We build packaging machines and CNC routers and sell them under our own brand. Their larger feed axes need a 110 mm frame three-phase hybrid stepper motor, made for us under contract.

1. Volume is 10,000 a year. The price is to be €85 or less, ex works.
2. It has a 1.2 degree step, 9 N m holding torque at 4.2 A a phase, and useful torque up to 1,200 rpm. It runs open loop on our present drive: 220 V AC in, 325 V bus, up to 8 A a lead.
3. The axes are level. They may run free when the supply is cut.
4. The machine plate has an 85 mm locating bore and four M8 threads on a 132 mm circle, set as a square. The bolts go in from the motor's side.
5. Our couplings need a 19 h6 shaft, 35 mm long, ending 40 mm in front of the plate, with an open-ended 6 mm keyway to DIN 6885. They load it with 220 N across, 20 mm from the plate, and 60 N along.
6. Behind the plate, the motor and its socket have 215 mm of length and a 125 mm square. Mass is 6.5 kg at most.
7. The machine's cable ends in an M23 power plug, three poles and earth. A broken socket must be changeable at the machine, without soldering. All outer metal must be earthed.
8. It must hold at full current for hours, bolted to a machine in air of 40 °C, with the winding inside class F (155 °C).
9. The surroundings hold dust and some oil mist, so the joints and the shaft need seals. We ask for no IP number.
10. The maker is a general motor works. It has presses, lathes, mills, grinders, winding, moulding, welding, sheet metal and paint, and buys in castings, forgings, extrusions, sintered parts, rubber and standard parts.

**Design reasoning**

**What the coupling does to the shaft**

The 220 N side load sits 20 mm in front of the plate. With the bearing centres 16.5 and 118.5 mm behind the plate, the front bearing carries 220 x 138.5 / 102 = 299 N and the rear one 79 N. That is light for a ball bearing of this size, rated at about 13 kN. What picks the bearing is assembly: the front one must pass over the 19 mm shaft end, so a 17 mm bore is out and 20 mm is the next size. Two shielded 6204 bearings, 20 x 47 x 14, do the job.

The 60 N end load must not shift the rotor. A wave spring behind the rear bearing pushes it forward with 100 N, and the front outer ring rests on a shoulder. An inward push of 60 N is less than the spring's force, and an outward pull goes straight into the shoulder.

**Nine newton metres inside 215 mm**

A 62 mm rotor has four toothed cores of 15.5 mm, in two modules. Each module holds a 3 mm neodymium ring, magnetised along the shaft, between two cores. The shear in the air gap is 9 / (2π x 0.031² x 0.062) = 24 kPa, which I judge reasonable for a hybrid stepper.

One module would have to give 48 kPa. Three would add 34 mm, and the motor with its socket would grow from 192.5 to 226.5 mm, past the limit. Two modules it is.

**One die for both sheets**

The price decides how the sheets are made. Stator and rotor are both 0.5 mm M400-50A, and the rotor sheet is blanked from the middle of the stator sheet, so the steel is paid for once. At 136 stator and 124 rotor sheets a motor, a progressive die earns its cost.

Fifty rotor teeth and six current states give 300 steps a turn, or 1.2 degrees. Opposite poles of a module need their teeth half a pitch apart. A driving tab in the sheet's bore lies a quarter pitch off a tooth, so turning the sheet over shifts it by 3.6 degrees. One stamping serves both polarities.

The stator has twelve poles, alternately with three and four teeth. The change from a tooth to a gap at the pole's middle puts neighbours 120 electrical degrees apart and every third pole in step.

**Reaching 1,200 rpm on a 325 V bus**

Each pole takes 45 turns of 0.8 mm wire, with four coils in series to a phase. A mean turn is 182 mm, so a phase has 4 x 45 x 0.182 x 0.0172 / 0.503 = 1.1 ohm. I estimate 9 mH a phase. At 1,200 rpm the current alternates at 1,000 Hz, and 4.2 A needs 2π x 1,000 x 0.009 x 4.2 x 1.414 = 336 V at its crest.

In star, a phase would see only 325 / 1.73 = 188 V and run out near 670 rpm. In delta it sees the whole bus and keeps its current almost to top speed, before the rotor's own voltage is counted. Delta costs more lead current, 4.2 x 1.73 = 7.3 A, which the drive can give if its 8 A is rms.

**A steel core in an aluminium shell**

The sheets could fill the whole body outline and be their own housing. Over the core's 68 mm that puts steel where there is now aluminium, adds about 0.9 kg and brings the motor to some 6.7 kg. So the core is round, 102 mm across, inside a shell of 6063-T6.

A die-cast shell 88 mm long would need about 1.5 mm of draft on each side. An extrusion needs none, brings the screw holes with it and is then sawn, bored and painted.

The core is shrunk in with 0.18 mm on the diameter. Aluminium outgrows steel here by 0.0012 mm a kelvin, so at 120 °C some 0.06 mm is left, or 0.03 mm at the tolerance limits. That gives at least about 69,000 x 0.03 / 102 x 4 / 51 = 1.6 MPa of pressure, good for over 150 N m at a friction of 0.1. No pin is needed, and the tight joint carries the heat out. Cold, the fit strains the shell by up to 0.20%, or 141 MPa on average. The 1.7 mm walls inside the tie-screw holes see more, and 6063-T6 can yield from 170 MPa, so their stress must be worked out before release.

Copper loss is 3 x 4.2² x 1.1 = 58 W cold, and about 80 W hot. The coils are needle-wound tight on 0.5 mm polyester liners. A 3 mm lane stays between them for a 2.4 mm needle, then takes a hat-shaped wedge that parts the phases. Glass-filled nylon insulators carry the winding heads.

**Keeping a 0.15 mm air gap**

The core's bore is ground after shrinking, and both 102.5 mm registers of the shell are bored true to it. Each shield centres there with a spigot, H7/h7, which can lie 0.035 mm off centre at worst. With run-out, bearing play and magnetic pull I estimate 0.13 mm used, so the margin is thin, and the full tolerance chain must still be added up. The shaft itself adds little: the side load bows its 26 mm seat by about 0.001 mm.

The shaft is stainless 303, because a magnetic one would short the magnets. At the keyway, taken as a 15.5 mm round, 9 N m gives 12 MPa. At the front bearing the side load bends the shaft to 10 MPa. 303 yields at 190 MPa.

**Bolts and tie screws in the same corners**

The M8 bolts come from behind, so the body's corners are recessed to a 10 mm radius round them. That leaves about 3 mm round a 13 mm head. Four M6 x 120 tie screws stand 15 degrees to the side, with their heads sunk in the front face and 12 mm of thread in the rear shield.

Both shields are die cast in A380. Milling them from bar would cut away most of the metal, and 10,000 a year carries the dies. The front one has six pockets between hub and locating ring, so its web is 3 mm and not a solid block. Turning is kept to the bearing and seal bores, the spigot, the locating ring and the faces at both ends. The mounting holes are slots along the diagonals, 9.5 x 11.5 mm at the back and wider at the plate by their draft, since the 85 mm ring does the centring.

The aluminium outgrows the tie screws. At the unmounted case's 109 °C this can add up to 11.5e-6 x 89 x 210,000 = 215 MPa, so the tightening torque must leave room for it.

**A socket that comes off from outside**

On the side of the rear cover, a straight M23 socket would reach 70 mm from the axis, and the space ends at 62.5 mm. It therefore points backwards from the cover's middle. Four outside screws hold it on a bare pad. Its crimped contacts latch into the insert, and the leads loop inside the cover so that they can be drawn about 45 mm out through the hole.

Earth comes in on a leading pin. One lead joins it to a screw on the rear shield, and a spring joins it to the socket's shell and so to the cover.

A 1 mm silicone gasket is squeezed to 0.8 mm by the cover's feet. The shaft seal, the socket's O-ring and the seals under the cover screws are FKM, because the unmounted case can pass 100 °C.

**Order of assembly**

1. Bond the stator sheets, fit liners and insulators, wind, push in the wedges, join the coils, varnish and bake.
2. Drop the core into the shell at 170 °C. When it is cold, grind the bore and finish the registers.
3. Build the rotor with unmagnetised rings, grind it, magnetise both rings in one pulse, and press on the bearings.
4. Put shim and spring in the rear shield, coat the shell's rear face with liquid flange sealant and set the stator on the shield. Lower the rotor in on a guide, coat the shell's front face too, then fit front shield, tie screws and seal.
5. Connect earth, close the cover, fit the socket, test, and apply the rating and warning labels.

**Check against the brief**

- Price: not costed, so €85 isn't shown; cost it before release. The shared die and the extruded shell serve it.
- Step: met, 1.2 degrees.
- Holding torque, and useful torque at 1,200 rpm: to be tested. Torque falls toward top speed.
- Drive: open. A lead takes 7.3 A rms but 10.3 A at its crest. The buyer must say which the 8 A means; if crest, the winding must change.
- Free axis without supply: accepted in the brief. There is no brake, so holding torque goes with the current.
- Plate and shaft interfaces: met, with an 85 h7 ring, four slots on 132 mm, a 19 h6 x 35 shaft ending at 40 mm and an open 6 mm keyway.
- Side and end loads: met, 299 N at the worse bearing and 100 N of preload against 60 N.
- Space: met, 192.5 of 215 mm long and 111 of 125 mm square.
- Mass: met on an estimate of 5.8 of 6.5 kg without the guard, to be weighed.
- Socket change without soldering: met, by four outside screws and crimped contacts.
- Earthing of all outer metal: to be tested on every motor.
- Maker's equipment: the brief lists no magnetiser, so the works must confirm one.
- Winding temperature: to be tested. I estimate 99 °C without a touch guard.
- Seals against dust and oil mist: not shown yet. Shaft, cover and socket have seals, and liquid flange sealant, not in the model yet, is to close both end faces of the shell, which would otherwise meet the shields metal to metal, with no gasket. Its narrowest strip, between a cored hole of the shields and the bore's chamfer, is 56.5 - 4.23 - 51.75 = 0.52 mm wide, but that hole is blind and has over 2 mm of sealed face outside it. Between the chamfer and a tie-screw hole, which mist can reach past the screw's head, the strip is 56 - 3.3 - 51.75 = 0.95 mm wide, so what passes there is to be tested. The sealant may weaken the earth path across these joints, so that has to be measured with the sealant in. The shaft seal wants a track of some 45 HRC, which 303 lacks: test its wear or hard-coat it.

The weak spots are the thin air-gap margin, a core that can't be taken out of its shell without overheating the winding, and a case that may reach 109 °C if the motor runs unmounted. Even bolted on, at 86 °C, it burns a hand, so the motor's instructions call for a touch guard, on the machine and on the bench. The guard itself is missed: before release its shape, its vents and a fixing that leaves the M8 bolts and the socket within reach have to be worked out. On the machine the guard has only 7 mm a side within the 125 mm square, and it slows the air, so its own temperature and the winding's have to be tested with one in place. The model doesn't have the guard.

design.py (build123d, millimetres) builds the pieces and their assembly, and ends with product, the parts list, where each made piece names the folder of its shop programs. Its other words: bodies: what moves as one, the first standing still; joins: how the copies of a body hold; joints: a tree, each at 0 in the pose drawn; flexible: thin and springy; cables: drawn only; order: each copy with the way it comes from, and how far; show: about six seconds of the product at work; stands: false if it is held, hung or bolted down; mounted: what a wall, door or bench holds; in_place: wound, tied or threaded where it sits; carries: the load of its use; yearly: how many are made in a year; spec: the ratings, loads, sizes and flows of such a product; drives: what moves each axis; tools: tool points with their payload; tolerances: datums, sizes and fits that matter, by piece. Part 1 of 2:

FILE: design.py
"""110 mm three-phase hybrid stepper motor: 1.2 degrees a step, 9 N m, 4.2 A."""

import math

from build123d import *


# The motor's own frame: z runs along the shaft from the flange face to the rear, y is up.

# Frame
FRAME = 111
FLANGE_T, FLANGE_R = 11, 7
MOUNT_PCD, MOUNT_D, MOUNT_SLOT = 132, 9.5, 2  # 110 mm frame: four M8 bolts, in holes drawn out along the diagonals
PILOT_D, PILOT_H = 85, 3.5  # 110 mm frame: locating ring, h7
FLAT_W, EDGE_R, RECESS_R = 74, 4, 10
FRONT_L, HOUSING_L, REAR_L = 23.5, 88, 20
TIE_PCD, TIE_ANGLE = 112, 30
TIE_RECESS_D, TIE_RECESS_H = 12.5, 10
TIE_D, TIE_HOLE_D, TIE_L = 6, 6.6, 120
EDGE_BREAK, LEAD_IN = 0.4, 0.5
BLEND_R = 0.8  # on the cast back edges of flange and rear shield
DRAFT_OUT, DRAFT_IN, DRAFT_POCKET = 1, 2, 3
STOCK = 0.5  # on the machined faces of the castings
CAST_WALL, CAST_R, FLOOR_R = 3, 1, 0.7
SIDE_BAY_W, CORNER_BAY_W, CORNER_BAY_L, BAY_R = 42, 13, 108, 1.8

# Front shield
POCKETS, POCKET_OD, POCKET_R, POCKET_FLOOR_R = 6, 80, 2.5, 1.5
POCKET_FLOOR = 7
HUB_D, RIB_W = 53, 2.5
SHOULDER_D, SHOULDER_T = 41, 2
REGISTER_D, SPIGOT_H, SPIGOT_WALL = 102.5, 3, 2  # centres each shield in the housing
REGISTER_PLAY = 0.03  # off a spigot's diameter
SPIGOT_IT7 = 0.035  # ISO 286, 80 to 120 mm
LOBE_CORE_D, LOBE_CORE_PCD, LOBE_CORE_ANGLE = 8.5, 113, 58

# Housing
FLUTE_R, FLUTE_H = 4, 0.3
EXTRUDED_BORE, LAND_D, REGISTER_L = 99, 100, 3.5

# Rear shield
REAR_RIB_H, BOSS_D = 6.5, 9
TIE_LEAD = 6  # plain hole before the thread
SPRING_SEAT_D, SPRING_RELIEF = 38, 0.8
RIM_D, RIM_W, RIM_H = 87, 2.5, 2  # locates the cover
EARTH_ANGLE, EARTH_PAD_H = 90, 1
GROMMET_ANGLE, GROMMET_PCD = 270, 67.5

# Rear cover
COVER_D, COVER_L, COVER_R = 86, 34, 2
COVER_WALL, COVER_DRAFT_IN = 2, 1.7
COVER_SCREWS, COVER_PCD, COVER_ANGLE = 4, 69, 45
SCREW_D, SCREW_CORE_D, SCREW_HOLE_D, COVER_SCREW_L, EARTH_SCREW_L = 4, 3.3, 4.5, 12, 10
WELL_D, WELL_FLOOR = 8.6, 4
PAD_W, PAD_R, PAD_H, SOCKET_HOLE = 31, 4, 1, 20  # the socket's bare seat
PAD_BOSS_D, PAD_BOSS_H = 6, 7
SOCKET_SCREW_D, SOCKET_SCREW_L, PAD_CORE_D, PAD_THREAD_L, PAD_DRILL_L = 3, 8, 2.5, 6.5, 8
GASKET_OD, GASKET_ID, GASKET_T, GASKET_GAP = 86.8, 80.6, 1, 0.8

# Stator
SHEET_T, STATOR_SHEETS = 0.5, 136
CORE_D, SHRINK_FIT = 102, 0.18  # the housing outgrows the core by 0.0012 a kelvin: 0.06 of the fit is left at 120 C
POLES, POLE_W = 12, 6.5
SHOE_W, SHOE_BACK, YOKE = 13.2, 34, 45.5  # the last two from the axis, along the pole
SLOT_R = 1
POLE_TEETH = ((3, 7.2), (4, 6.9))  # teeth and their pitch in degrees, in turn
STATOR_TOOTH_H = 1.5
NOTCH_D, NOTCHES, NOTCH_ANGLE = 3, 2, 20
LINER_T, WEDGE_T = 0.5, 0.5
PLATE_T, PLATE_PLAY = 3, 0.05  # the liners stand out of the core through the plate: 3 mm of creepage
WIRE_R = 1  # height and edge of the saddle under a winding head
INSULATOR_D, INSULATOR_BORE = 97, 63.6
GUARD_T, INNER_GUARD_H, OUTER_GUARD_H = 1.7, 5.5, 8
PLASTIC_DRAFT = 0.7
COIL_GAP = 3  # between neighbours, as wide as the slot's mouth: the winding needle is 2.4
COIL_R = 0.6  # the coil's edges
TURNS, WIRE_D = 45, 0.8  # 42% of a coil's section is copper

# Rotor
ROTOR_D, AIR_GAP = 62, 0.15  # kept all round by the H7/h7 registers of the shields
TEETH, TOOTH_SHARE, ROTOR_TOOTH_H = 50, 0.4, 1.8
CORE_SHEETS = 31
MAGNET_OD, MAGNET_ID, MAGNET_T = 56, 26.2, 3
GLUE_PLAY = 0.04
TAB_W, TAB_H, TAB_R = 4, 1.5, 0.3
SPACER_D, SPACER_FIT, SPACER_L, SPACER_CHAMFER = 30, 0.05, 9, 0.3  # pressed on: the two clamp the stack
STACK_PLAY = 2  # between rear spacer and bearing: takes up the scatter of the stack's length

# Shaft
SHAFT_D, SHAFT_OUT, SHAFT_L, SHAFT_CHAMFER = 19, 40, 35, 1  # h6
KEY_W, KEY_DEPTH, KEY_L = 6, 3.5, 25  # DIN 6885 keyway
CENTRE_D, CENTRE_PILOT_D, CENTRE_L = 5.3, 2.5, 5.5  # DIN 332-A centre hole in each end
SEAT_D, GROOVE_DEPTH = 26, 1.7  # its shoulders stop both bearings
JOURNAL_FIT, JOURNAL_K5 = 0.01, (0.002, 0.011)  # k5: as drawn, and its limits
TRACK_D = 19.97  # under the seal's lip, h9: the bearing passes over it without scoring it
RELIEF_W, RELIEF_H = 1.5, 0.3  # undercuts at shoulders

# Labels
LABEL_W, LABEL_L, LABEL_R, LABEL_T = 41, 19, 2, 0.1
LABEL_RISE = 2.5

# Bought parts
BEARING_ID, BEARING_OD, BEARING_W, INNER_RING_D, BEARING_R = 20, 47, 14, 28.6, 0.6  # 6204, seats H7
OUTER_RING_ID, BEARING_SHIELD_SUNK, BALL_D, BALL_PCD = 38.5, 0.3, 7.9, 34.5
SEAL_W, SEAL_SUNK = 7, 4  # DIN 3760, 20 x 47 x 7
WAVE_OD, WAVE_ID, WAVE_T, WAVE_H = 46.6, 39.2, 0.6, 2.2  # three waves, 3.5 high when free: 100 N as fitted
WAVE_PRESS = 0.2  # drawn this far into the bearing that it presses on
SHIM_T = 0.5
BONDED_OD, BONDED_ID, BONDED_T = 7, 4.5, 1  # bonded seal M4
GROMMET_HOLE, GROMMET_BORE, GROMMET_OD, GROMMET_LIP, GROMMET_BARB = 8, 5, 12, 1.8, 0.6
SOCKET_FLANGE_W, SOCKET_FLANGE_T, SOCKET_FLANGE_R, SOCKET_PCD, SOCKET_SCREW_HOLE = 28, 3, 3, 32, 3.2  # M23 power receptacle
SOCKET_D, SOCKET_NECK_D, SOCKET_L, SOCKET_THREAD_L, SOCKET_PILOT_D, SOCKET_PILOT_H = 23, 22, 26, 12, 19.8, 2
SOCKET_BORE, SOCKET_MOUTH_D, SOCKET_KEY_W, SOCKET_KEY_H = 17.5, 20, 2, 0.6
O_RING_ID, O_RING_CORD, O_GROOVE_W, O_GROOVE_H = 22, 1.5, 2, 1.15
INSERT_PLAY, INSERT_FACE, SHROUD_T, SHROUD_H = 0.06, 12, 1.2, 12
PINS, PIN_PCD, PIN_D, PIN_OUT, EARTH_LEADS_BY = 4, 9, 2, 9, 1.5
CRIMP_D, CRIMP_BORE, CRIMP_L, CRIMP_SUNK, CHAMBER_D = 3, 1.5, 7, 3, 3.6
EARTH_SPRING_W, EARTH_SPRING_T = 2, 0.4
LUG_D, LUG_HOLE, LUG_T, LUG_NECK, LUG_BARREL_D, LUG_BARREL_L = 8, 4.3, 0.75, 7, 3.3, 4.8
LOCK_OD, LOCK_ID, LOCK_T = 7, 4.1, 1.2  # DIN 7980 M4
LINK_D, LEAD_D = 1.6, 2.2

# Stations along the shaft
Z_HOUSING = FRONT_L
Z_REAR = Z_HOUSING + HOUSING_L
Z_BACK = Z_REAR + REAR_L
Z_SEAL = SEAL_SUNK - PILOT_H
Z_TRACK_END = Z_SEAL + SEAL_W
Z_FRONT_BEARING = Z_TRACK_END + SHOULDER_T
Z_CORE = Z_FRONT_BEARING + BEARING_W + SPACER_L
CORE_L = STATOR_SHEETS * SHEET_T
Z_CORE_END = Z_CORE + CORE_L
Z_REAR_BEARING = Z_CORE_END + SPACER_L + STACK_PLAY
Z_SHAFT_END = Z_REAR_BEARING + BEARING_W
Z_SEAT, Z_SEAT_END = Z_FRONT_BEARING + BEARING_W, Z_REAR_BEARING
Z_SOCKET = Z_BACK + COVER_L + PAD_H
REAR_SEAT_H = Z_SHAFT_END + WAVE_H + SHIM_T - Z_REAR

BORE_D = ROTOR_D + 2 * AIR_GAP
TOOTH_W = TOOTH_SHARE * math.pi * ROTOR_D / TEETH
POLE_PITCH, TOOTH_PITCH = 360 / POLES, 360 / TEETH
COIL_IN, COIL_OUT = SHOE_BACK + LINER_T + WEDGE_T, YOKE - LINER_T
WINDOW_W, WINDOW_L = POLE_W + 2 * LINER_T, CORE_L + 2 * (PLATE_T + WIRE_R)  # the lined pole that a coil is wound on
SPACER_BORE = SEAT_D - SPACER_FIT

UP = (Align.CENTER, Align.CENTER, Align.MIN)
DOWN = (Align.CENTER, Align.CENTER, Align.MAX)
OUTWARD = (Align.MIN, Align.CENTER)
OVER = Rot(Y=180)


def tan(degrees):
    return math.tan(math.radians(degrees))


def cos(degrees):
    return math.cos(math.radians(degrees))


def polar(radius, degrees):
    return radius * math.cos(math.radians(degrees)), radius * math.sin(math.radians(degrees))


def turned(point, degrees):
    return tuple(Vector(point).rotate(Axis.Z, degrees))[:2]


def circle_of(pcd, count, first):
    return [polar(pcd / 2, first + k * 360 / count) for k in range(count)]


MOUNT_HOLES = circle_of(MOUNT_PCD, 4, 45)
TIE_HOLES = circle_of(TIE_PCD, 4, TIE_ANGLE)
LOBE_CORES = circle_of(LOBE_CORE_PCD, 4, LOBE_CORE_ANGLE)
COVER_HOLES = circle_of(COVER_PCD, COVER_SCREWS, COVER_ANGLE)
EARTH_HOLE = polar(COVER_PCD / 2, EARTH_ANGLE)
GROMMET_AT = polar(GROMMET_PCD / 2, GROMMET_ANGLE)
SOCKET_HOLES = circle_of(SOCKET_PCD, 4, 45)
PIN_PLACES = circle_of(PIN_PCD, PINS, 45)  # earth first


def section(*points, radius=0, rounded=()):
    """Half a section of a round shape, as (r, z); the corners listed in rounded get the radius."""
    with BuildSketch(Plane.XZ) as half:
        with BuildLine():
            Polyline(*points, close=True)
        make_face()
        if rounded:
            fillet([half.vertices().sort_by_distance(points[k])[0] for k in rounded], radius)
    return half.sketch


def body_outline():
    """The square body, with its corners recessed for the mounting bolts."""
    with BuildSketch() as outline:
        Rectangle(FRAME, FLAT_W)
        Rectangle(FLAT_W, FRAME)
        fillet(outline.vertices().sort_by_distance((0, 0))[:4], RECESS_R)
        fillet(outline.vertices().sort_by_distance((0, 0))[-8:], EDGE_R)
    return outline.sketch


def winding_room():
    """The room inside a shield. Its bays keep the wall even, and leave eight arcs of the spigot."""
    with BuildSketch() as room:
        Circle(REGISTER_D / 2 - SPIGOT_WALL)
        with PolarLocations(0, 2, angular_range=180):
            Rectangle(FRAME - 2 * CAST_WALL, SIDE_BAY_W)
            Rectangle(CORNER_BAY_L, CORNER_BAY_W, rotation=45)
        fillet(room.vertices(), BAY_R)
    return room.sketch


def edges_at(part, z):
    return part.edges().filter_by_position(Axis.Z, z - 0.01, z + 0.01)


def front_casting():
    """The front shield as it leaves the die."""
    nose, joint = -PILOT_H - STOCK, FRONT_L + STOCK
    web, rim, drum = POCKET_FLOOR + CAST_WALL, FRONT_L + SPIGOT_H + STOCK, POCKET_OD / 2 + CAST_WALL
    bore, neck = BEARING_OD / 2 - STOCK, SHOULDER_D / 2 - STOCK
    with BuildPart() as casting:
        with BuildSketch(Plane.XY.offset(-STOCK)):
            RectangleRounded(FRAME, FRAME, FLANGE_R)
        extrude(amount=FLANGE_T + STOCK, taper=DRAFT_OUT)
        fillet(edges_at(casting, FLANGE_T), BLEND_R)
        extrude(Plane.XY.offset(-STOCK) * body_outline(), amount=joint + STOCK, taper=DRAFT_OUT)
        with BuildSketch(Plane.XY.offset(-STOCK)):
            Circle(PILOT_D / 2 + STOCK)
        extrude(amount=-PILOT_H, taper=DRAFT_POCKET)
        with BuildSketch(Plane.XY.offset(joint)):
            Circle(REGISTER_D / 2 + STOCK)
        extrude(amount=SPIGOT_H, taper=DRAFT_POCKET)
        fillet(edges_at(casting, -STOCK).filter_by(GeomType.CIRCLE).sort_by(SortBy.RADIUS)[-1], STOCK)

        # Room for the winding heads, round the backs of the pockets and the hub
        extrude(Plane.XY.offset(rim) * winding_room(), amount=CAST_WALL - rim, taper=DRAFT_IN, mode=Mode.SUBTRACT)
        revolve(section(
            (0, CAST_WALL), (drum + (web - CAST_WALL) * tan(DRAFT_POCKET), CAST_WALL), (drum, web), (HUB_D / 2 + (joint - web) * tan(DRAFT_IN), web),
            (HUB_D / 2, joint), (0, joint), radius=CAST_R, rounded=(2, 3)), Axis.Z)
        fillet(edges_at(casting, CAST_WALL), FLOOR_R)

        with BuildSketch(Plane.XY.offset(nose)) as pockets:
            Circle(POCKET_OD / 2)
            Circle(HUB_D / 2, mode=Mode.SUBTRACT)
            with PolarLocations(0, POCKETS, start_angle=90):
                Rectangle(POCKET_OD, RIB_W, align=OUTWARD, mode=Mode.SUBTRACT)
            fillet(pockets.vertices(), POCKET_R)
        extrude(amount=POCKET_FLOOR - nose, taper=DRAFT_POCKET, mode=Mode.SUBTRACT)
        fillet(edges_at(casting, POCKET_FLOOR), POCKET_FLOOR_R)

        seal_floor, bearing_floor = Z_SEAL + SEAL_W - STOCK, Z_FRONT_BEARING + STOCK
        revolve(section(
            (0, nose), (bore + STOCK / 2, nose), (bore - STOCK / 2, seal_floor), (neck, seal_floor), (neck - 0.2, bearing_floor),
            (bore - STOCK / 2, bearing_floor), (bore + STOCK / 2, joint), (0, joint), radius=FLOOR_R, rounded=(2, 5)), Axis.Z, mode=Mode.SUBTRACT)

        with BuildSketch(Plane.XY.offset(FLANGE_T)):
            with PolarLocations(MOUNT_PCD / 2, 4, start_angle=45):
                SlotCenterToCenter(MOUNT_SLOT, MOUNT_D)
        extrude(amount=-FLANGE_T - STOCK, taper=-DRAFT_IN, mode=Mode.SUBTRACT)
        with BuildSketch(Plane.XY.offset(-STOCK)):
            with Locations(*TIE_HOLES):
                Circle(TIE_RECESS_D / 2 - 0.3)
        extrude(amount=TIE_RECESS_H, taper=DRAFT_IN, mode=Mode.SUBTRACT)
        fillet(edges_at(casting, TIE_RECESS_H - STOCK).filter_by(lambda e: e.center().length > TIE_PCD / 2 - TIE_RECESS_D), FLOOR_R)
        with BuildSketch(Plane.XY.offset(joint)):
            with Locations(*TIE_HOLES):
                Circle(TIE_HOLE_D / 2 - 0.3)
        extrude(amount=TIE_RECESS_H - STOCK - joint, taper=DRAFT_IN, mode=Mode.SUBTRACT)
        with BuildSketch(Plane.XY.offset(joint)):  # the lobes without a screw are cored
            with Locations(*LOBE_CORES):
                Circle(LOBE_CORE_D / 2)
        extrude(amount=CAST_WALL - joint, taper=DRAFT_IN, mode=Mode.SUBTRACT)
    return casting.part


def make_front_shield():
    pilot, spigot = (PILOT_D - REGISTER_PLAY) / 2, (REGISTER_D - REGISTER_PLAY) / 2
    bore, neck, rim = BEARING_OD / 2, SHOULDER_D / 2, FRONT_L + SPIGOT_H
    with BuildPart() as shield:
        add(front_casting())
        turning = section(
            (bore + LEAD_IN, -PILOT_H), (pilot - EDGE_BREAK, -PILOT_H), (pilot, EDGE_BREAK - PILOT_H), (pilot, 0), (FRAME, 0),
            (FRAME, FRONT_L), (spigot, FRONT_L), (spigot, rim - LEAD_IN), (spigot - LEAD_IN, rim), (POCKET_OD / 2, rim), (POCKET_OD / 2, FRONT_L),
            (bore + LEAD_IN, FRONT_L), (bore, FRONT_L - LEAD_IN), (bore, Z_FRONT_BEARING), (neck, Z_FRONT_BEARING),
            (neck, Z_SEAL + SEAL_W), (bore, Z_SEAL + SEAL_W), (bore, LEAD_IN - PILOT_H))
        revolve(turning, Axis.Z, mode=Mode.INTERSECT)
        with Locations(*[Pos(x, y) * OVER for x, y in TIE_HOLES]):
            CounterBoreHole(TIE_HOLE_D / 2, TIE_RECESS_D / 2, TIE_RECESS_H, FRONT_L + 1)
    return shield.part


def housing_section():
    """The extruded section, with a faint flute beside each tie screw."""
    with BuildSketch() as profile:
        add(body_outline())
        with PolarLocations(0, 4):
            with Locations((FRAME / 2 + FLUTE_R - FLUTE_H, TIE_HOLES[0][1])):
                Circle(FLUTE_R, mode=Mode.SUBTRACT)
        with Locations(*TIE_HOLES, *LOBE_CORES):
            Circle(TIE_HOLE_D / 2, mode=Mode.SUBTRACT)
        Circle(EXTRUDED_BORE / 2, mode=Mode.SUBTRACT)
    return profile.sketch


def make_housing():
    land, seat, bore, register = LAND_D / 2, Z_CORE - Z_HOUSING, CORE_D / 2, REGISTER_D / 2
    with BuildPart() as housing:
        extrude(body_outline(), amount=HOUSING_L)
        chamfer(housing.edges().filter_by(Plane.XY), EDGE_BREAK)
        extrude(housing_section(), amount=HOUSING_L, dir=(0, 0, 1), mode=Mode.INTERSECT)
        boring = section(  # a register at each end, and the shoulder that the core stops on
            (0, 0), (register + LEAD_IN, 0), (register, LEAD_IN), (register, REGISTER_L), (land, REGISTER_L),
            (land, seat), (bore + RELIEF_H, seat), (bore + RELIEF_H, seat + RELIEF_W), (bore, seat + RELIEF_W),
            (bore, HOUSING_L - REGISTER_L - LEAD_IN), (register, HOUSING_L - REGISTER_L), (register, HOUSING_L - LEAD_IN), (register + LEAD_IN, HOUSING_L), (0, HOUSING_L))
        revolve(boring, Axis.Z, mode=Mode.SUBTRACT)
    return housing.part


def rear_casting():
    """The rear shield as it leaves the die."""
    floor, rim, wall = REAR_L - CAST_WALL, -SPIGOT_H - STOCK, CORNER_BAY_L / 2
    bore, seat, relief = BEARING_OD / 2 - STOCK, REAR_SEAT_H - STOCK, REAR_SEAT_H + SPRING_RELIEF
    with BuildPart() as casting:
        extrude(Plane.XY.offset(-STOCK) * body_outline(), amount=REAR_L + STOCK, taper=DRAFT_OUT)
        fillet(edges_at(casting, REAR_L), BLEND_R)
        with BuildSketch(Plane.XY.offset(-STOCK)):
            Circle(REGISTER_D / 2 + STOCK)
        extrude(amount=-SPIGOT_H, taper=DRAFT_POCKET)
        extrude(Plane.XY.offset(rim) * winding_room(), amount=floor - rim, taper=DRAFT_IN, mode=Mode.SUBTRACT)
        with Locations((0, 0, -STOCK)):
            Cone(HUB_D / 2, HUB_D / 2 + floor * tan(DRAFT_IN), floor + STOCK, align=UP)
        revolve(section(
            (0, -STOCK), (bore + STOCK / 2, -STOCK), (bore - STOCK / 2, seat), (SPRING_SEAT_D / 2, seat), (SPRING_SEAT_D / 2 - 2 * CAST_R, relief), (0, relief),
            radius=FLOOR_R, rounded=(2, 4)), Axis.Z, mode=Mode.SUBTRACT)

        with BuildSketch(Plane.XY.offset(floor)) as ribs:
            with Locations(*[Rot(Z=math.degrees(math.atan2(y, x))) for x, y in (*COVER_HOLES, EARTH_HOLE)]):
                with Locations((HUB_D / 2 - 1, 0)):
                    Rectangle(wall + 1 - HUB_D / 2, CAST_WALL, align=OUTWARD)
                with Locations((COVER_PCD / 2, 0)):
                    Circle(BOSS_D / 2 + REAR_RIB_H * tan(DRAFT_POCKET))
            fillet([v for v in ribs.vertices() if abs(math.hypot(v.X, v.Y) - COVER_PCD / 2) < BOSS_D / 2 + 0.2], CAST_R)
        extrude(amount=-REAR_RIB_H, taper=DRAFT_POCKET)
        fillet(edges_at(casting, floor), FLOOR_R)

        lean = RIM_H * tan(2 * DRAFT_POCKET)
        revolve(section((RIM_D / 2, REAR_L), (RIM_D / 2 + RIM_W, REAR_L), (RIM_D / 2 + RIM_W - lean, REAR_L + RIM_H), (RIM_D / 2 + lean, REAR_L + RIM_H),
                        radius=CAST_R / 2, rounded=(2, 3)), Axis.Z)
        with BuildSketch(Plane.XY.offset(REAR_L)):
            with Locations(EARTH_HOLE):
                Circle(BOSS_D / 2)
        extrude(amount=EARTH_PAD_H, taper=DRAFT_POCKET)

        with BuildSketch(Plane.XY.offset(-STOCK)):
            with Locations(*LOBE_CORES):
                Circle(LOBE_CORE_D / 2)
        extrude(amount=floor + STOCK, taper=DRAFT_IN, mode=Mode.SUBTRACT)
        with BuildSketch(Plane.XY.offset(-STOCK)):
            with Locations(*TIE_HOLES):
                Circle(TIE_D / 2 - STOCK - 0.1)
        extrude(amount=REAR_L + STOCK, taper=DRAFT_IN, mode=Mode.SUBTRACT)
        with BuildSketch(Plane.XY.offset(floor)):
            with Locations(GROMMET_AT):
                Circle(GROMMET_HOLE / 2 + CAST_WALL * tan(DRAFT_POCKET))
        extrude(amount=CAST_WALL, taper=DRAFT_POCKET, mode=Mode.SUBTRACT)
    return casting.part


def make_rear_shield():
    spigot, bore, far = (REGISTER_D - REGISTER_PLAY) / 2, BEARING_OD / 2, 2 * REAR_L
    with BuildPart() as shield:
        add(rear_casting())
        turning = section(
            (0, REAR_SEAT_H), (bore, REAR_SEAT_H), (bore, LEAD_IN), (bore + LEAD_IN, 0), (POCKET_OD / 2, 0), (POCKET_OD / 2, -SPIGOT_H),
            (spigot - LEAD_IN, -SPIGOT_H), (spigot, LEAD_IN - SPIGOT_H), (spigot, 0), (FRAME, 0), (FRAME, far), (0, far))
        revolve(turning, Axis.Z, mode=Mode.INTERSECT)
        with Locations(*TIE_HOLES):
            Cylinder(TIE_D / 2, far, align=UP, mode=Mode.SUBTRACT)
            Cylinder(TIE_HOLE_D / 2, TIE_LEAD, align=UP, mode=Mode.SUBTRACT)
        with Locations(*COVER_HOLES, EARTH_HOLE):
            Cylinder(SCREW_D / 2, far, align=UP, mode=Mode.SUBTRACT)
    return shield.part


def cover_casting():
    """Its feet stand on the shield at z = 0 and so set the gasket's squeeze."""
    ceiling = COVER_L - COVER_WALL
    with BuildPart() as cover:
        with BuildSketch(Plane.XY.offset(GASKET_GAP)):
            Circle(COVER_D / 2)
        extrude(amount=COVER_L - GASKET_GAP, taper=DRAFT_OUT)
        fillet(cover.edges().sort_by(Axis.Z)[-1], COVER_R)
        with BuildSketch(Plane.XY.offset(GASKET_GAP)) as room:
            Circle(COVER_D / 2 - COVER_WALL)
            with PolarLocations(COVER_PCD / 2, COVER_SCREWS, start_angle=COVER_ANGLE):
                Circle(WELL_D / 2 + COVER_WALL, mode=Mode.SUBTRACT)
                Rectangle(COVER_D / 2, WELL_D + 2 * COVER_WALL, align=OUTWARD, mode=Mode.SUBTRACT)
            fillet([v for v in room.vertices() if math.hypot(v.X, v.Y) > COVER_D / 2 - COVER_WALL - 0.1 and abs(v.Y) > 1], COVER_R + CAST_R / 2)
        extrude(amount=ceiling - GASKET_GAP, taper=COVER_DRAFT_IN, mode=Mode.SUBTRACT)
        with Locations(*[(x, y, ceiling) for x, y in SOCKET_HOLES]):
            Cone(PAD_BOSS_D / 2, PAD_BOSS_D / 2 + PAD_BOSS_H * tan(DRAFT_POCKET), PAD_BOSS_H, align=DOWN)
        fillet(edges_at(cover, ceiling), CAST_R)
        with BuildSketch(Plane.XY.offset(COVER_L)):
            RectangleRounded(PAD_W, PAD_W, PAD_R)
        extrude(amount=PAD_H + STOCK, taper=2 * DRAFT_POCKET)
        with BuildSketch(Plane.XY.offset(GASKET_GAP)):
            with Locations(*COVER_HOLES):
                Circle(BOSS_D / 2)
        extrude(amount=-GASKET_GAP, taper=DRAFT_POCKET)
        with Locations(*[(x, y, WELL_FLOOR) for x, y in COVER_HOLES]):
            Cone(WELL_D / 2, WELL_D / 2 + (COVER_L - WELL_FLOOR) * tan(COVER_DRAFT_IN), COVER_L - WELL_FLOOR, align=UP, mode=Mode.SUBTRACT)
        fillet(edges_at(cover, WELL_FLOOR), FLOOR_R)
        with Locations(*[(x, y, WELL_FLOOR) for x, y in COVER_HOLES]):
            Cone(SCREW_HOLE_D / 2 + WELL_FLOOR * tan(DRAFT_POCKET), SCREW_HOLE_D / 2, WELL_FLOOR, align=DOWN, mode=Mode.SUBTRACT)
    return cover.part


def make_rear_cover():
    with BuildPart() as cover:
        add(cover_casting())
        split(bisect_by=Plane.XY.offset(COVER_L + PAD_H), keep=Keep.BOTTOM)
        with Locations((0, 0, COVER_L + PAD_H)):  # takes an M23 receptacle with a 28 mm flange
            CounterSinkHole(SOCKET_HOLE / 2, SOCKET_HOLE / 2 + EDGE_BREAK, counter_sink_angle=90)
            with Locations(*SOCKET_HOLES):
                Hole(SOCKET_SCREW_D / 2, PAD_THREAD_L)
                Hole(PAD_CORE_D / 2, PAD_DRILL_L)
    return cover.part


def make_gasket():
    with BuildPart() as gasket:
        with BuildSketch():
            Circle(GASKET_OD / 2)
            Circle(GASKET_ID / 2, mode=Mode.SUBTRACT)
        extrude(amount=GASKET_T)
    return gasket.part


def slot_corners(lining=0):
    """A winding slot that lies about +x, from its mouth round to its mouth, inside a lining."""
    back, side, yoke = SHOE_BACK + lining, POLE_W / 2 + lining, YOKE - lining
    half = [turned(p, -POLE_PITCH / 2) for p in ((back, SHOE_W / 2), (back, side), (yoke, side))]
    return [*half, (yoke / cos(POLE_PITCH / 2), 0), *[(x, -y) for x, y in reversed(half)]]


def slot_outline(lining=0):
    """The slot inside a lining, with its mouth, which runs on into the bore."""
    corners = slot_corners(lining)
    x, y = turned((BORE_D / 2 - 3, SHOE_W / 2), -POLE_PITCH / 2)
    with BuildSketch() as slot:
        with BuildLine():
            Polyline((x, y), *corners, (x, -y), close=True)
        make_face()
        fillet([slot.vertices().sort_by_distance(p)[0] for p in corners[1:-1]], SLOT_R - lining)
    return slot.sketch


def stator_gaps():
    """Angle and width of each gap between a pole's teeth; the outer ones also clear the shoe's tips."""
    gaps = []
    for pole in range(POLES):
        count, pitch = POLE_TEETH[pole % 2]
        for k in range(1, count) if count == 4 else range(count + 1):
            gaps.append((pole * POLE_PITCH + (k - count / 2) * pitch, math.radians(pitch) * BORE_D / 2 - TOOTH_W))
    return gaps


def make_stator_lamination():
    with BuildPart() as lamination:
        with BuildSketch():
            Circle((CORE_D + SHRINK_FIT) / 2)
            Circle(BORE_D / 2, mode=Mode.SUBTRACT)
            with PolarLocations(0, POLES, start_angle=POLE_PITCH / 2):
                add(slot_outline(), mode=Mode.SUBTRACT)
            for angle, width in stator_gaps():
                with Locations(polar(BORE_D / 2, angle)):
                    SlotOverall(2 * STATOR_TOOTH_H, width, rotation=angle, mode=Mode.SUBTRACT)
            with PolarLocations(CORE_D / 2, NOTCHES, start_angle=NOTCH_ANGLE):
                Circle(NOTCH_D / 2, mode=Mode.SUBTRACT)
        extrude(amount=SHEET_T)
    return lamination.part


def make_slot_liner():
    """It lines the slot that lies about +x, from one shoe's tip round to the other's."""
    with BuildPart() as liner:
        with BuildSketch():
            add(slot_outline())
            add(slot_outline(LINER_T), mode=Mode.SUBTRACT)
        extrude(amount=CORE_L + 2 * PLATE_T)
    return liner.part


def wedge_outline(inset):
    """The lane between two coils and the strips under them, inside an inset."""
    half = COIL_GAP / 2 - inset
    crown = (COIL_OUT - COIL_GAP / 2) / cos(POLE_PITCH / 2)
    wing = turned((COIL_IN - inset, POLE_W / 2 + SLOT_R), -POLE_PITCH / 2)
    root = turned((SHOE_BACK, POLE_W / 2 + SLOT_R), -POLE_PITCH / 2)
    knee = (wing[0] + (-half - wing[1]) * tan(POLE_PITCH / 2), -half)
    with BuildSketch() as lane:
        with BuildLine():
            Polyline((crown, -half), knee, wing, root, *[(x, -y) for x, y in (root, wing, knee)], (crown, half))
            ThreePointArc((crown, half), (crown + half, 0), (crown, -half))
        make_face()
        fillet([lane.vertices().sort_by_distance((knee[0], y))[0] for y in (half, -half)], COIL_R + inset)
    return lane.sketch


def make_slot_wedge():
    """A hat section, pushed in after winding. Its wings lie on the liner under both coils and shut the slot; its legs part the two phases."""
    with BuildPart() as wedge:
        with BuildSketch():
            add(wedge_outline(0))
            add(wedge_outline(WEDGE_T), mode=Mode.SUBTRACT)
        extrude(amount=WINDOW_L)
    return wedge.part


def make_insulator():
    """It lies on the core's end at z = 0, located by the liners' ends. Each pole has a saddle for the winding head, between two guards."""
    inner, outer = SHOE_BACK - 2 * PLATE_PLAY, YOKE + 2 * PLATE_PLAY
    saddle = POLE_W - 4 * PLATE_PLAY
    with BuildPart() as insulator:
        with BuildSketch():
            Circle(INSULATOR_D / 2)
            Circle(INSULATOR_BORE / 2, mode=Mode.SUBTRACT)
            with PolarLocations(0, POLES, start_angle=POLE_PITCH / 2):
                add(slot_outline(-PLATE_PLAY), mode=Mode.SUBTRACT)
        extrude(amount=PLATE_T)
        with BuildSketch(Plane.YZ.offset(inner - GUARD_T / 2)) as crown:
            with Locations((0, PLATE_T)):
                SlotOverall(saddle, 2 * WIRE_R)
        with PolarLocations(0, POLES):
            add(extrude(crown.sketch, amount=outer - inner + GUARD_T, mode=Mode.PRIVATE))
        with BuildSketch(Plane.XY.offset(PLATE_T)):
            with PolarLocations(inner - GUARD_T / 2, POLES):
                Rectangle(GUARD_T, SHOE_W - 1)
        extrude(amount=INNER_GUARD_H, taper=PLASTIC_DRAFT)
        with BuildSketch(Plane.XY.offset(PLATE_T)):
            with PolarLocations(outer + GUARD_T / 2, POLES):
                Rectangle(GUARD_T, SHOE_W + 3)
        extrude(amount=OUTER_GUARD_H, taper=PLASTIC_DRAFT)
    return insulator.part


def coil_build(station):
    """How thick the winding lies on the pole, at a distance from the axis."""
    return station * tan(POLE_PITCH / 2) - COIL_GAP / 2 / cos(POLE_PITCH / 2) - WINDOW_W / 2


def make_coil():
    """Wound tight on the liners and saddles of the pole that points to +x, about the middle of the core."""
    with BuildPart() as coil:
        with BuildSketch() as side:
            Polygon(*[(x, WINDOW_W / 2 + y) for x, y in ((COIL_IN, 0), (COIL_OUT, 0), (COIL_OUT, coil_build(COIL_OUT)), (COIL_IN, coil_build(COIL_IN)))], align=None)
            fillet(side.vertices(), COIL_R)
        with BuildSketch(Plane.YZ, mode=Mode.PRIVATE) as window:
            RectangleRounded(WINDOW_W, WINDOW_L, WIRE_R)
        sweep(path=window.sketch.wire())
    return coil.part


def rotor_gaps():
    """The tab, at +y, lies a quarter pitch off a tooth: a sheet that is turned over shifts by half a pitch."""
    return [(90 + (k + 0.25) * TOOTH_PITCH, math.pi * ROTOR_D / TEETH - TOOTH_W) for k in range(TEETH)]


def make_rotor_lamination():
    with BuildPart() as lamination:
        with BuildSketch():
            Circle(ROTOR_D / 2)
            for angle, width in rotor_gaps():
                with Locations(polar(ROTOR_D / 2, angle)):
                    SlotOverall(2 * ROTOR_TOOTH_H, width, rotation=angle, mode=Mode.SUBTRACT)
            Circle((SEAT_D + GLUE_PLAY) / 2, mode=Mode.SUBTRACT)
            with Locations((0, SEAT_D / 2)):
                RectangleRounded(TAB_W - GLUE_PLAY, 2 * TAB_H, TAB_R)
        extrude(amount=SHEET_T)
    return lamination.part


def make_shaft():
    tip, step = -SHAFT_OUT, SHAFT_L - SHAFT_OUT
    end, journal, seat = SHAFT_D / 2, (BEARING_ID + JOURNAL_FIT) / 2, SEAT_D / 2
    relief = BEARING_ID / 2 - RELIEF_H
    with BuildPart() as shaft:
        revolve(section(
            (0, tip), (end - SHAFT_CHAMFER, tip), (end, tip + SHAFT_CHAMFER), (end, step), (TRACK_D / 2, step + LEAD_IN),
            (TRACK_D / 2, Z_TRACK_END), (journal, Z_TRACK_END), (journal, Z_SEAT - RELIEF_W), (relief, Z_SEAT - RELIEF_W), (relief, Z_SEAT),
            (seat - EDGE_BREAK, Z_SEAT), (seat, Z_SEAT + EDGE_BREAK), (seat, Z_SEAT_END - EDGE_BREAK), (seat - EDGE_BREAK, Z_SEAT_END),
            (relief, Z_SEAT_END), (relief, Z_SEAT_END + RELIEF_W), (journal, Z_SEAT_END + RELIEF_W),
            (journal, Z_SHAFT_END - LEAD_IN), (journal - LEAD_IN, Z_SHAFT_END), (0, Z_SHAFT_END)), Axis.Z)
        with BuildSketch(Plane.ZX.offset(end - KEY_DEPTH)):
            with Locations((tip, 0)):
                SlotOverall(2 * KEY_L, KEY_W)
        extrude(amount=KEY_W, mode=Mode.SUBTRACT)
        with BuildSketch(Plane.ZX.offset(seat - GROOVE_DEPTH)):  # takes the laminations' tabs
            with Locations((Z_SEAT_END, 0)):
                SlotOverall(2 * (Z_SEAT_END - Z_CORE + TAB_W), TAB_W)
        extrude(amount=TAB_W, mode=Mode.SUBTRACT)
        with Locations(Pos(Z=tip) * OVER, Pos(Z=Z_SHAFT_END)):
            CounterSinkHole(CENTRE_PILOT_D / 2, CENTRE_D / 2, CENTRE_L, counter_sink_angle=60)
    return shaft.part


def make_spacer():
    with BuildPart() as spacer:
        Cylinder(SPACER_D / 2, SPACER_L, align=UP)
        Hole(SPACER_BORE / 2)
        chamfer(spacer.edges().filter_by(GeomType.CIRCLE), SPACER_CHAMFER)
    return spacer.part


def make_label():
    with BuildPart() as label:
        with BuildSketch():
            RectangleRounded(LABEL_L, LABEL_W, LABEL_R)
        extrude(amount=LABEL_T)
    return label.part


def make_ring(outside, inside, height):
    with BuildPart() as ring:
        Cylinder(outside / 2, height, align=UP)
        Hole(inside / 2)
    return ring.part


def make_inner_ring():
    with BuildPart() as ring:
        add(make_ring(INNER_RING_D, BEARING_ID, BEARING_W))
        with Locations((0, 0, BEARING_W / 2)):
            Torus(BALL_PCD / 2, BALL_D / 2 + 0.01, mode=Mode.SUBTRACT)
    return ring.part


def make_outer_ring():
    """With its shields, which lie below the faces."""
    with BuildPart() as ring:
        Cylinder(BEARING_OD / 2, BEARING_W, align=UP)
        fillet(ring.edges().filter_by(GeomType.CIRCLE), BEARING_R)
        Hole(INNER_RING_D / 2 + 0.1)
        with Locations((0, 0, 0), (0, 0, BEARING_W)):
            Cylinder(OUTER_RING_ID / 2, 2 * BEARING_SHIELD_SUNK, mode=Mode.SUBTRACT)
        with Locations((0, 0, BEARING_W / 2)):
            Torus(BALL_PCD / 2, BALL_D / 2)
    return ring.part


def make_seal():
    """The air side is at z = 0; the lips are drawn as they sit on the shaft."""
    r, out = BEARING_ID / 2, BEARING_OD / 2
    with BuildPart() as seal:
        revolve(section(
            (out - 0.5, 0), (out, 0.7), (out, SEAL_W - 0.7), (out - 0.5, SEAL_W), (out - 2.3, SEAL_W), (out - 2.5, 2.2), (r + 2.1, 2.2), (r + 1.8, 3),
            (r + 2.1, 3.9), (r + 2.9, 4.2), (r + 2.9, 5.1), (r + 2.1, 5.4), (r + 2.1, 6.6), (r + 1.6, 6.6), (r, 5), (r + 1, 2), (r, 0.6), (r, 0.2),
            (r + 1.5, 0.6), (r + 2, -0.4), (r + 2.6, -0.4), (r + 3.2, 0.5), (out - 3.3, 0.5), (out - 2.8, 0)), Axis.Z)
    return seal.part


def make_wave_spring():
    rise = (WAVE_H + WAVE_PRESS - WAVE_T) / 2
    rims = [Edge.make_spline([(*polar(d / 2, a), rise + rise * math.cos(math.radians(3 * a))) for a in range(0, 360, 10)], periodic=True) for d in (WAVE_ID, WAVE_OD)]
    with BuildPart() as spring:
        extrude(Face.make_surface_from_curves(*rims), amount=WAVE_T, dir=(0, 0, 1))
    return spring.part


def make_cap_screw(d, length, head, key):
    with BuildPart() as screw:
        Cylinder(head / 2, d, align=UP)
        chamfer(screw.edges().sort_by(Axis.Z)[-1], d / 12)
        Cylinder(d / 2, length, align=DOWN)
        chamfer(screw.edges().sort_by(Axis.Z)[0], d / 10)
        with BuildSketch(Plane.XY.offset(d)):
            RegularPolygon(key / 2, 6, major_radius=False)
        extrude(amount=-0.55 * d, mode=Mode.SUBTRACT)
    return screw.part


def make_lock_washer():
    with BuildPart() as washer:
        add(make_ring(LOCK_OD, LOCK_ID, LOCK_T))
        with Locations(Location((LOCK_OD / 2, 0, LOCK_T / 2), (30, 0, 0))):
            Box(LOCK_OD / 2, 0.25, 4 * LOCK_T, mode=Mode.SUBTRACT)
    return washer.part


def make_grommet():
    """Its flange lies on z = 0; the tapered barb is pushed through the wall."""
    bore, neck, tip = GROMMET_BORE / 2, GROMMET_HOLE / 2, -CAST_WALL - GROMMET_LIP
    with BuildPart() as grommet:
        revolve(section(
            (bore, GROMMET_LIP), (GROMMET_OD / 2, GROMMET_LIP), (GROMMET_OD / 2, 0), (neck, 0), (neck, -CAST_WALL), (neck + GROMMET_BARB, -CAST_WALL),
            (neck - GROMMET_BARB / 2, tip), (bore, tip), radius=GROMMET_BARB, rounded=(0, 1, 7)), Axis.Z)
    return grommet.part


def make_socket_shell():
    """Its flange lies on z = 0, metal to metal. The M23 x 1 at its mouth takes the ring of the machine's plug."""
    with BuildPart() as shell:
        with BuildSketch():
            RectangleRounded(SOCKET_FLANGE_W, SOCKET_FLANGE_W, SOCKET_FLANGE_R)
            with Locations(*SOCKET_HOLES):
                Circle(SOCKET_SCREW_HOLE / 2, mode=Mode.SUBTRACT)
        extrude(amount=SOCKET_FLANGE_T)
        Cylinder(SOCKET_PILOT_D / 2, SOCKET_PILOT_H, align=DOWN)
        Cylinder(SOCKET_NECK_D / 2, SOCKET_L, align=UP)
        with Locations((0, 0, SOCKET_L)):
            Cylinder(SOCKET_D / 2, SOCKET_THREAD_L, align=DOWN)
            CounterBoreHole(SOCKET_BORE / 2, SOCKET_MOUTH_D / 2, SOCKET_L - INSERT_FACE)
        ends = shell.faces().sort_by(Axis.Z)
        chamfer(ends[0].outer_wire().edges() + ends[-1].edges(), EDGE_BREAK)
        with BuildSketch():
            Circle(O_RING_ID / 2 + O_RING_CORD / 2 + O_GROOVE_W / 2)
            Circle(O_RING_ID / 2 + O_RING_CORD / 2 - O_GROOVE_W / 2, mode=Mode.SUBTRACT)
        extrude(amount=O_GROOVE_H, mode=Mode.SUBTRACT)
        with Locations((0, SOCKET_BORE / 2, INSERT_FACE)):  # takes the insert's key
            Box(SOCKET_KEY_W + INSERT_PLAY, 2 * SOCKET_KEY_H + INSERT_PLAY, INSERT_FACE - SOCKET_FLANGE_T, align=DOWN, mode=Mode.SUBTRACT)
    return shell.part


def make_socket_insert():
    """The crimps lie deep in chambers of their own, and a keyed shroud stands between the pins and the shell."""
    outside = (SOCKET_BORE - INSERT_PLAY) / 2
    with BuildPart() as insert:
        with Locations((0, 0, -SOCKET_PILOT_H)):
            Cylinder(outside, SOCKET_PILOT_H + INSERT_FACE + SHROUD_H, align=UP)
            with Locations(*PIN_PLACES):
                Cylinder(CHAMBER_D / 2, CRIMP_SUNK + CRIMP_L, align=UP, mode=Mode.SUBTRACT)
                Hole(PIN_D / 2)
        with Locations((0, 0, INSERT_FACE)):
            Cylinder(outside - SHROUD_T, SHROUD_H, align=UP, mode=Mode.SUBTRACT)
        with Locations((0, outside, SOCKET_FLANGE_T)):
            Box(SOCKET_KEY_W, 2 * SOCKET_KEY_H, INSERT_FACE + SHROUD_H - SOCKET_FLANGE_T, align=UP)
        add(make_earth_spring(), mode=Mode.SUBTRACT)
    return insert.part


def make_earth_spring():
    """From the earth contact out to the shell, drawn as it sits."""
    with BuildPart() as spring:
        with BuildSketch(Plane.XY.offset(CRIMP_SUNK + CRIMP_L - SOCKET_PILOT_H - EARTH_SPRING_T)):
            Circle(SOCKET_BORE / 2)
            with PolarLocations(PIN_PCD / 2 + CRIMP_BORE / 2, 1, start_angle=45):
                Rectangle(SOCKET_BORE, EARTH_SPRING_W, align=OUTWARD, mode=Mode.INTERSECT)
        extrude(amount=EARTH_SPRING_T)
    return spring.part


def contacts(places, tip):
    """Turned pins with a crimp barrel."""
    with BuildPart() as pins:
        with Locations(*[(x, y, CRIMP_SUNK - SOCKET_PILOT_H) for x, y in places]):
            Cylinder(PIN_D / 2, tip + SOCKET_PILOT_H - CRIMP_SUNK, align=UP)
            Cylinder(CRIMP_D / 2, CRIMP_L, align=UP)
            Cylinder(CRIMP_BORE / 2, CRIMP_L - 1, align=UP, mode=Mode.SUBTRACT)
        chamfer(pins.faces().group_by(Axis.Z)[-1].edges(), EDGE_BREAK)
    return pins.part


def make_socket_pins():
    return contacts(PIN_PLACES[1:], INSERT_FACE + PIN_OUT)


def make_socket_earth_pin():
    """Longer than the others, so that it makes first and breaks last; its spring earths the shell."""
    with BuildPart() as pin:
        add(contacts(PIN_PLACES[:1], INSERT_FACE + PIN_OUT + EARTH_LEADS_BY))
        add(make_earth_spring())
    return pin.part


def make_o_ring():
    with BuildPart() as ring:
        Torus((O_RING_ID + O_RING_CORD) / 2, O_RING_CORD / 2)
    return ring.part


def make_earth_lug():
    with BuildPart() as lug:
        with BuildSketch():
            Circle(LUG_D / 2)
            Rectangle(LUG_NECK - 0.2, 0.85 * LUG_BARREL_D, align=OUTWARD)
            Circle(LUG_HOLE / 2, mode=Mode.SUBTRACT)
        extrude(amount=LUG_T)
        with BuildSketch(Plane.YZ.offset(LUG_NECK - 0.8)):
            with Locations((0, LUG_BARREL_D / 2)):
                Circle(LUG_BARREL_D / 2)
                Circle(LUG_BARREL_D / 2 - LUG_T, mode=Mode.SUBTRACT)
        extrude(amount=LUG_BARREL_L)
    return lug.part


# The motor lies on its side with the shaft toward -y.
MOTOR = Plane((0, 0, FRAME / 2), x_dir=(-1, 0, 0), z_dir=(0, 1, 0))


def at(z, x=0, y=0, angle=0):
    return MOTOR.location * Pos(x, y, z) * Rot(Z=angle)

# Along the rotor: north core, magnet, two south cores, magnet, north core.
ROTOR_CORE_L = CORE_SHEETS * SHEET_T
Z_MAGNETS = (Z_CORE + ROTOR_CORE_L, Z_CORE_END - ROTOR_CORE_L - MAGNET_T)
ROTOR_SHEETS = [
    *[at(Z_CORE + k * SHEET_T) for k in range(CORE_SHEETS)],
    *[at(Z_MAGNETS[0] + MAGNET_T + (k + 1) * SHEET_T) * OVER for k in range(2 * CORE_SHEETS)],
    *[at(Z_MAGNETS[1] + MAGNET_T + k * SHEET_T) for k in range(CORE_SHEETS)],
]
LABEL_Z = LABEL_L / 2 + (REAR_L - BLEND_R - LABEL_L) / 2
LABEL_ON_SIDE = Pos(FRAME / 2 - (LABEL_Z + STOCK) * tan(DRAFT_OUT), LABEL_RISE, LABEL_Z) * Rot(Y=90 - DRAFT_OUT)
Z_LUG = Z_BACK + EARTH_PAD_H
EARTH_POINT = at(Z_LUG, *EARTH_HOLE, EARTH_ANGLE + 180)
Z_CRIMPS = Z_SOCKET - SOCKET_PILOT_H + CRIMP_SUNK
SLOT_ANGLES = [(k + 0.5) * POLE_PITCH for k in range(POLES)]

if __name__ == "__main__":
    stator_lamination, rotor_lamination = make_stator_lamination(), make_rotor_lamination()
    liner, wedge, insulator, coil, spacer, label = make_slot_liner(), make_slot_wedge(), make_insulator(), make_coil(), make_spacer(), make_label()
    magnet = make_ring(MAGNET_OD, MAGNET_ID, MAGNET_T)
    inner_ring, outer_ring = make_inner_ring(), make_outer_ring()
    tie_screw, cover_screw = make_cap_screw(TIE_D, TIE_L, 10, 5), make_cap_screw(SCREW_D, COVER_SCREW_L, 7, 3)
    socket_screw, bonded_seal = make_cap_screw(SOCKET_SCREW_D, SOCKET_SCREW_L, 5.5, 2.5), make_ring(BONDED_OD, BONDED_ID, BONDED_T)
    assembly = Compound(children=[
        at(0) * make_front_shield(),  # Front shield-1
        at(Z_HOUSING) * make_housing(),  # Housing-1
        at(Z_REAR) * make_rear_shield(),  # Rear shield-1
        at(Z_BACK) * make_rear_cover(),  # Rear cover-1
        at(Z_BACK) * make_gasket(),  # Gasket-1
        *[at(Z_CORE + k * SHEET_T) * stator_lamination for k in range(STATOR_SHEETS)],  # Stator lamination
        *[at(Z_CORE - PLATE_T, angle=a) * liner for a in SLOT_ANGLES],  # Slot liner
        *[at(Z_CORE - PLATE_T - WIRE_R, angle=a) * wedge for a in SLOT_ANGLES],  # Slot wedge
        at(Z_CORE) * OVER * insulator,  # End insulator-1
        at(Z_CORE_END) * insulator,  # End insulator-2
        *[at(Z_CORE + CORE_L / 2, angle=k * POLE_PITCH) * coil for k in range(POLES)],  # Stator coil
        at(0) * make_shaft(),  # Shaft-1
        *[place * rotor_lamination for place in ROTOR_SHEETS],  # Rotor lamination
        *[at(z) * magnet for z in Z_MAGNETS],  # Rotor magnet
        *[at(z) * spacer for z in (Z_SEAT, Z_CORE_END)],  # Spacer
        *[at(z) * inner_ring for z in (Z_FRONT_BEARING, Z_REAR_BEARING)],  # Bearing inner ring
        *[at(z) * outer_ring for z in (Z_FRONT_BEARING, Z_REAR_BEARING)],  # Bearing outer ring
        at(Z_SHAFT_END - WAVE_PRESS) * make_wave_spring(),  # Wave spring-1
        at(Z_SHAFT_END + WAVE_H) * make_ring(WAVE_OD, WAVE_ID, SHIM_T),  # Shim-1
        at(Z_SEAL) * make_seal(),  # Shaft seal-1
        *[at(TIE_RECESS_H, x, y) * OVER * tie_screw for x, y in TIE_HOLES],  # Tie screw
        *[at(Z_BACK + WELL_FLOOR, x, y) * bonded_seal for x, y in COVER_HOLES],  # Sealing washer
        *[at(Z_BACK + WELL_FLOOR + BONDED_T, x, y) * cover_screw for x, y in COVER_HOLES],  # Cover screw
        at(Z_BACK, *GROMMET_AT) * make_grommet(),  # Grommet-1
        EARTH_POINT * make_earth_lug(),  # Earth terminal-1
        EARTH_POINT * Pos(Z=LUG_T) * make_lock_washer(),  # Lock washer-1
        EARTH_POINT * Pos(Z=LUG_T + LOCK_T) * make_cap_screw(SCREW_D, EARTH_SCREW_L, 7, 3),  # Earth screw-1
        at(Z_SOCKET) * make_socket_shell(),  # Socket shell-1
        at(Z_SOCKET) * make_socket_insert(),  # Socket insert-1
        at(Z_SOCKET) * make_socket_pins(),  # Socket pins-1
        at(Z_SOCKET) * make_socket_earth_pin(),  # Socket earth pin-1
        at(Z_SOCKET + O_GROOVE_H / 2) * make_o_ring(),  # Socket gasket-1
        *[at(Z_SOCKET + SOCKET_FLANGE_T, x, y) * socket_screw for x, y in SOCKET_HOLES],  # Socket screw
        at(Z_REAR) * LABEL_ON_SIDE * label,  # Warning label-1
        at(Z_REAR, angle=180) * LABEL_ON_SIDE * label,  # Rating label-1
    ])


def place(point):
    """A point of the motor's frame in the product's."""
    return [round(v, 3) for v in MOTOR.from_local_coords(point)]


def cable(d, finish, corners):
    """A wire through corners in the motor's frame, bent there to a little over three diameters."""
    points = [Vector(place(c)) for c in corners]
    ways = [(b - a).normalized() for a, b in zip(points, points[1:])]
    through = [(points[0], ways[0])]
    for corner, before, after in zip(points[1:], ways, ways[1:]):
        reach = 3.05 * d * tan(before.get_angle(after) / 2)
        through += [(corner - before * reach, before), (corner + after * reach, after)]
    through.append((points[-1], ways[-1]))
    return {"d": d, "finish": finish, "through": [["stator", list(point), list(way)] for point, way in through]}


def on_coil(pole, track, side=0, rise=0):
    """A point on the rear head of a coil (pole 1 to 12, or between two), or so far above it."""
    return (*turned((track, side), (pole - 1) * POLE_PITCH), Z_CORE_END + PLATE_T + WIRE_R + coil_build(track) + rise)


# Wiring. Each phase keeps to its own track on the winding heads: its poles in series, its track, its lead's colour.
PHASES = (((1, 4, 7, 10), 38.5, "red"), ((9, 12, 3, 6), 41, "yellow"), ((5, 8, 11, 2), 36, "blue"))
BRIDGE_TRACK = 43.5
COIL_END = 1.5  # start and finish lie this far each side of a coil's middle; the bridges leave on a track of their own
LINK_RISE, LEAD_RISE = LINK_D / 2, LINK_D + LEAD_D / 2  # the links lie on the heads, the leads on the links
Z_LEAD = Z_REAR + 5
# In the cover each lead makes a loop, so that its contact can be drawn 45 mm out through the socket's hole: radius, height, angles passed.
LOOPS = ((26, 8.6, (330, 20, 70, 120, 170, 220, 262)), (22.5, 10.9, (325, 20, 70, 120, 172)), (19.5, 8.6, (322, 20, 80)))
EARTH_LOOP = 18
IN_GROMMET = [(GROMMET_AT[0] + x, GROMMET_AT[1] + y) for x, y in (polar(0.6 * LEAD_D, a) for a in (330, 210, 90))]
LEAD_WAYS = (((12, 11), LEAD_RISE), ((9,), 3 * LEAD_D), ((4, 3, 2, 1, 12, 11), LEAD_RISE))  # poles that each lead passes on its way to the grommet, and how high
LEAD_PINS = (PIN_PLACES[3], PIN_PLACES[2], PIN_PLACES[1])


def link(first, last, track):
    """A sleeved wire from one coil's finish to another's start, which lies on the heads between them."""
    way = 1 if last > first else -1
    between = [on_coil(first + way * k / 2, track, 0, LINK_RISE) for k in range(1, 2 * abs(last - first))]
    return cable(LINK_D, "cream plastic", [on_coil(first, track, COIL_END), *between, on_coil(last, track, -COIL_END)])


def phase_wires(k):
    poles, track, colour = PHASES[k]
    radius, height, angles = LOOPS[k]
    passed, rise = LEAD_WAYS[k]
    loop = [(*p, Z_BACK + height) for p in (IN_GROMMET[k], *[polar(radius, a) for a in angles], LEAD_PINS[k])]
    lead = cable(LEAD_D, f"{colour} plastic", [
        on_coil(poles[0], track, -COIL_END), *[on_coil(pole, track, 0, rise) for pole in passed], (*IN_GROMMET[k], Z_LEAD), *loop, (*LEAD_PINS[k], Z_CRIMPS)])
    return [*[link(pole, pole + 3, track) for pole in poles[:-1]], link(poles[-1], poles[-1] - 1, BRIDGE_TRACK), lead]


EARTH_WIRE = cable(LEAD_D, "green plastic", [
    *[(*p, Z_LUG + LUG_BARREL_D / 2) for p in (
        polar(COVER_PCD / 2 - LUG_NECK - LUG_BARREL_L + 0.8, EARTH_ANGLE), (0, -EARTH_LOOP), (EARTH_LOOP, -EARTH_LOOP), (EARTH_LOOP, PIN_PLACES[0][1]), PIN_PLACES[0])],
    (*PIN_PLACES[0], Z_CRIMPS)])


def copies(piece, count):
    return [f"{piece}-{k + 1}" for k in range(count)]


STATOR_STACK = copies("Stator lamination", STATOR_SHEETS)
NORTH_1, SOUTH, NORTH_2 = (copies("Rotor lamination", 4 * CORE_SHEETS)[a * CORE_SHEETS:b * CORE_SHEETS] for a, b in ((0, 1), (1, 3), (3, 4)))
ROTOR_STACK = [*NORTH_1, "Rotor magnet-1", *SOUTH, "Rotor magnet-2", *NORTH_2]
LINERS, WEDGES, COILS = copies("Slot liner", POLES), copies("Slot wedge", POLES), copies("Stator coil", POLES)
SOCKET = ["Socket shell-1", "Socket insert-1", "Socket pins-1", "Socket earth pin-1"]
FRONT, REAR = [0, -1, 0], [0, 1, 0]
M23 = "M23 motor power connector, straight panel socket, flange 28 x 28, 3 + PE crimp pins, 630 V, 28 A, 125 C"
COIL_TURN = 2 * (WINDOW_W + WINDOW_L - 4 * WIRE_R) + math.pi * (2 * WIRE_R + coil_build((COIL_IN + COIL_OUT) / 2))
COIL_GRAMS = round(TURNS * COIL_TURN * math.pi * WIRE_D**2 / 4 * 8.96e-3)  # four in series give 1.1 ohm
SPIGOT_BAND = [round(REGISTER_PLAY - SPIGOT_IT7, 3), REGISTER_PLAY]  # h7 on the nominal size of a spigot or the locating ring
SPIGOT_POINT = polar((REGISTER_D - REGISTER_PLAY) / 2, TIE_ANGLE)
JOURNAL_BAND = [round(limit - JOURNAL_FIT, 3) for limit in JOURNAL_K5]

product = {
    "name": "110 mm three-phase hybrid stepper motor",
    "yearly": 10000,
    "pieces": {
        # Black all over but for the faces that are turned bright after painting: flange, locating ring and ribs
        "Front shield": {"folder": "front_shield", "material": "aluminium A380", "finish": "aluminium", "inside": "black paint"},
        "Housing": {"folder": "housing", "material": "aluminium 6063-T6", "finish": "black paint"},
        "Rear shield": {"folder": "rear_shield", "material": "aluminium A380", "finish": "black paint"},
        "Rear cover": {"folder": "rear_cover", "material": "aluminium A380", "finish": "black paint"},
        "Gasket": {"folder": "gasket", "material": "silicone", "finish": "black rubber"},
        "Stator lamination": {"folder": "stator_lamination", "material": "electrical steel M400-50A", "finish": "grey steel"},
        "Slot liner": {"folder": "slot_liner", "material": "PET", "finish": "white plastic"},
        "Slot wedge": {"folder": "slot_wedge", "material": "PET", "finish": "white plastic"},
        "End insulator": {"folder": "end_insulator", "material": "PA6-GF30 V0", "finish": "cream plastic"},
        "Shaft": {"folder": "shaft", "material": "stainless steel 303", "finish": "stainless steel"},  # not magnetic, so it doesn't short the magnets
        "Rotor lamination": {"folder": "rotor_lamination", "material": "electrical steel M400-50A", "finish": "steel"},
        "Spacer": {"folder": "spacer", "material": "aluminium 6061-T6", "finish": "aluminium"},
        "Warning label": {"folder": "label", "material": "PET", "finish": "#f7a233 plastic"},
        "Rating label": {"folder": "label", "material": "PET", "finish": "white plastic"},
        # Only the wire is bought: the maker winds it on the pole. Its turns are drawn as one solid
        "Stator coil": {"bought": f"enamelled copper winding wire {WIRE_D} mm, grade 2, 155 C, {TURNS} turns", "material": "copper", "finish": "copper", "grams": COIL_GRAMS},
        "Rotor magnet": {"bought": f"ring magnet {MAGNET_OD} x {MAGNET_ID} x {MAGNET_T}, axial grain, supplied unmagnetised, neodymium N38SH, 150 C", "material": "neodymium magnet", "finish": "nickel", "grams": 43},
        # Both are bought as 6204-2Z/C3: the stainless journals take up the wider clearance when hot. Listed by their size
        "Bearing inner ring": {"bought": "BEARING 6204"},
        "Bearing outer ring": {"bought": "BEARING 6204"},
        "Wave spring": {"bought": "wave spring washer for bearing 6204, 46.6 x 39.2 x 0.6, free height 3.5, 100 N at 2.2", "material": "spring steel", "finish": "bright steel", "grams": 2.3, "flexible": True},
        "Shim": {"bought": "shim ring for bearing 6204, 39.2 x 46.6 x 0.5, steel", "material": "steel strip, cold rolled", "finish": "steel", "grams": 2},
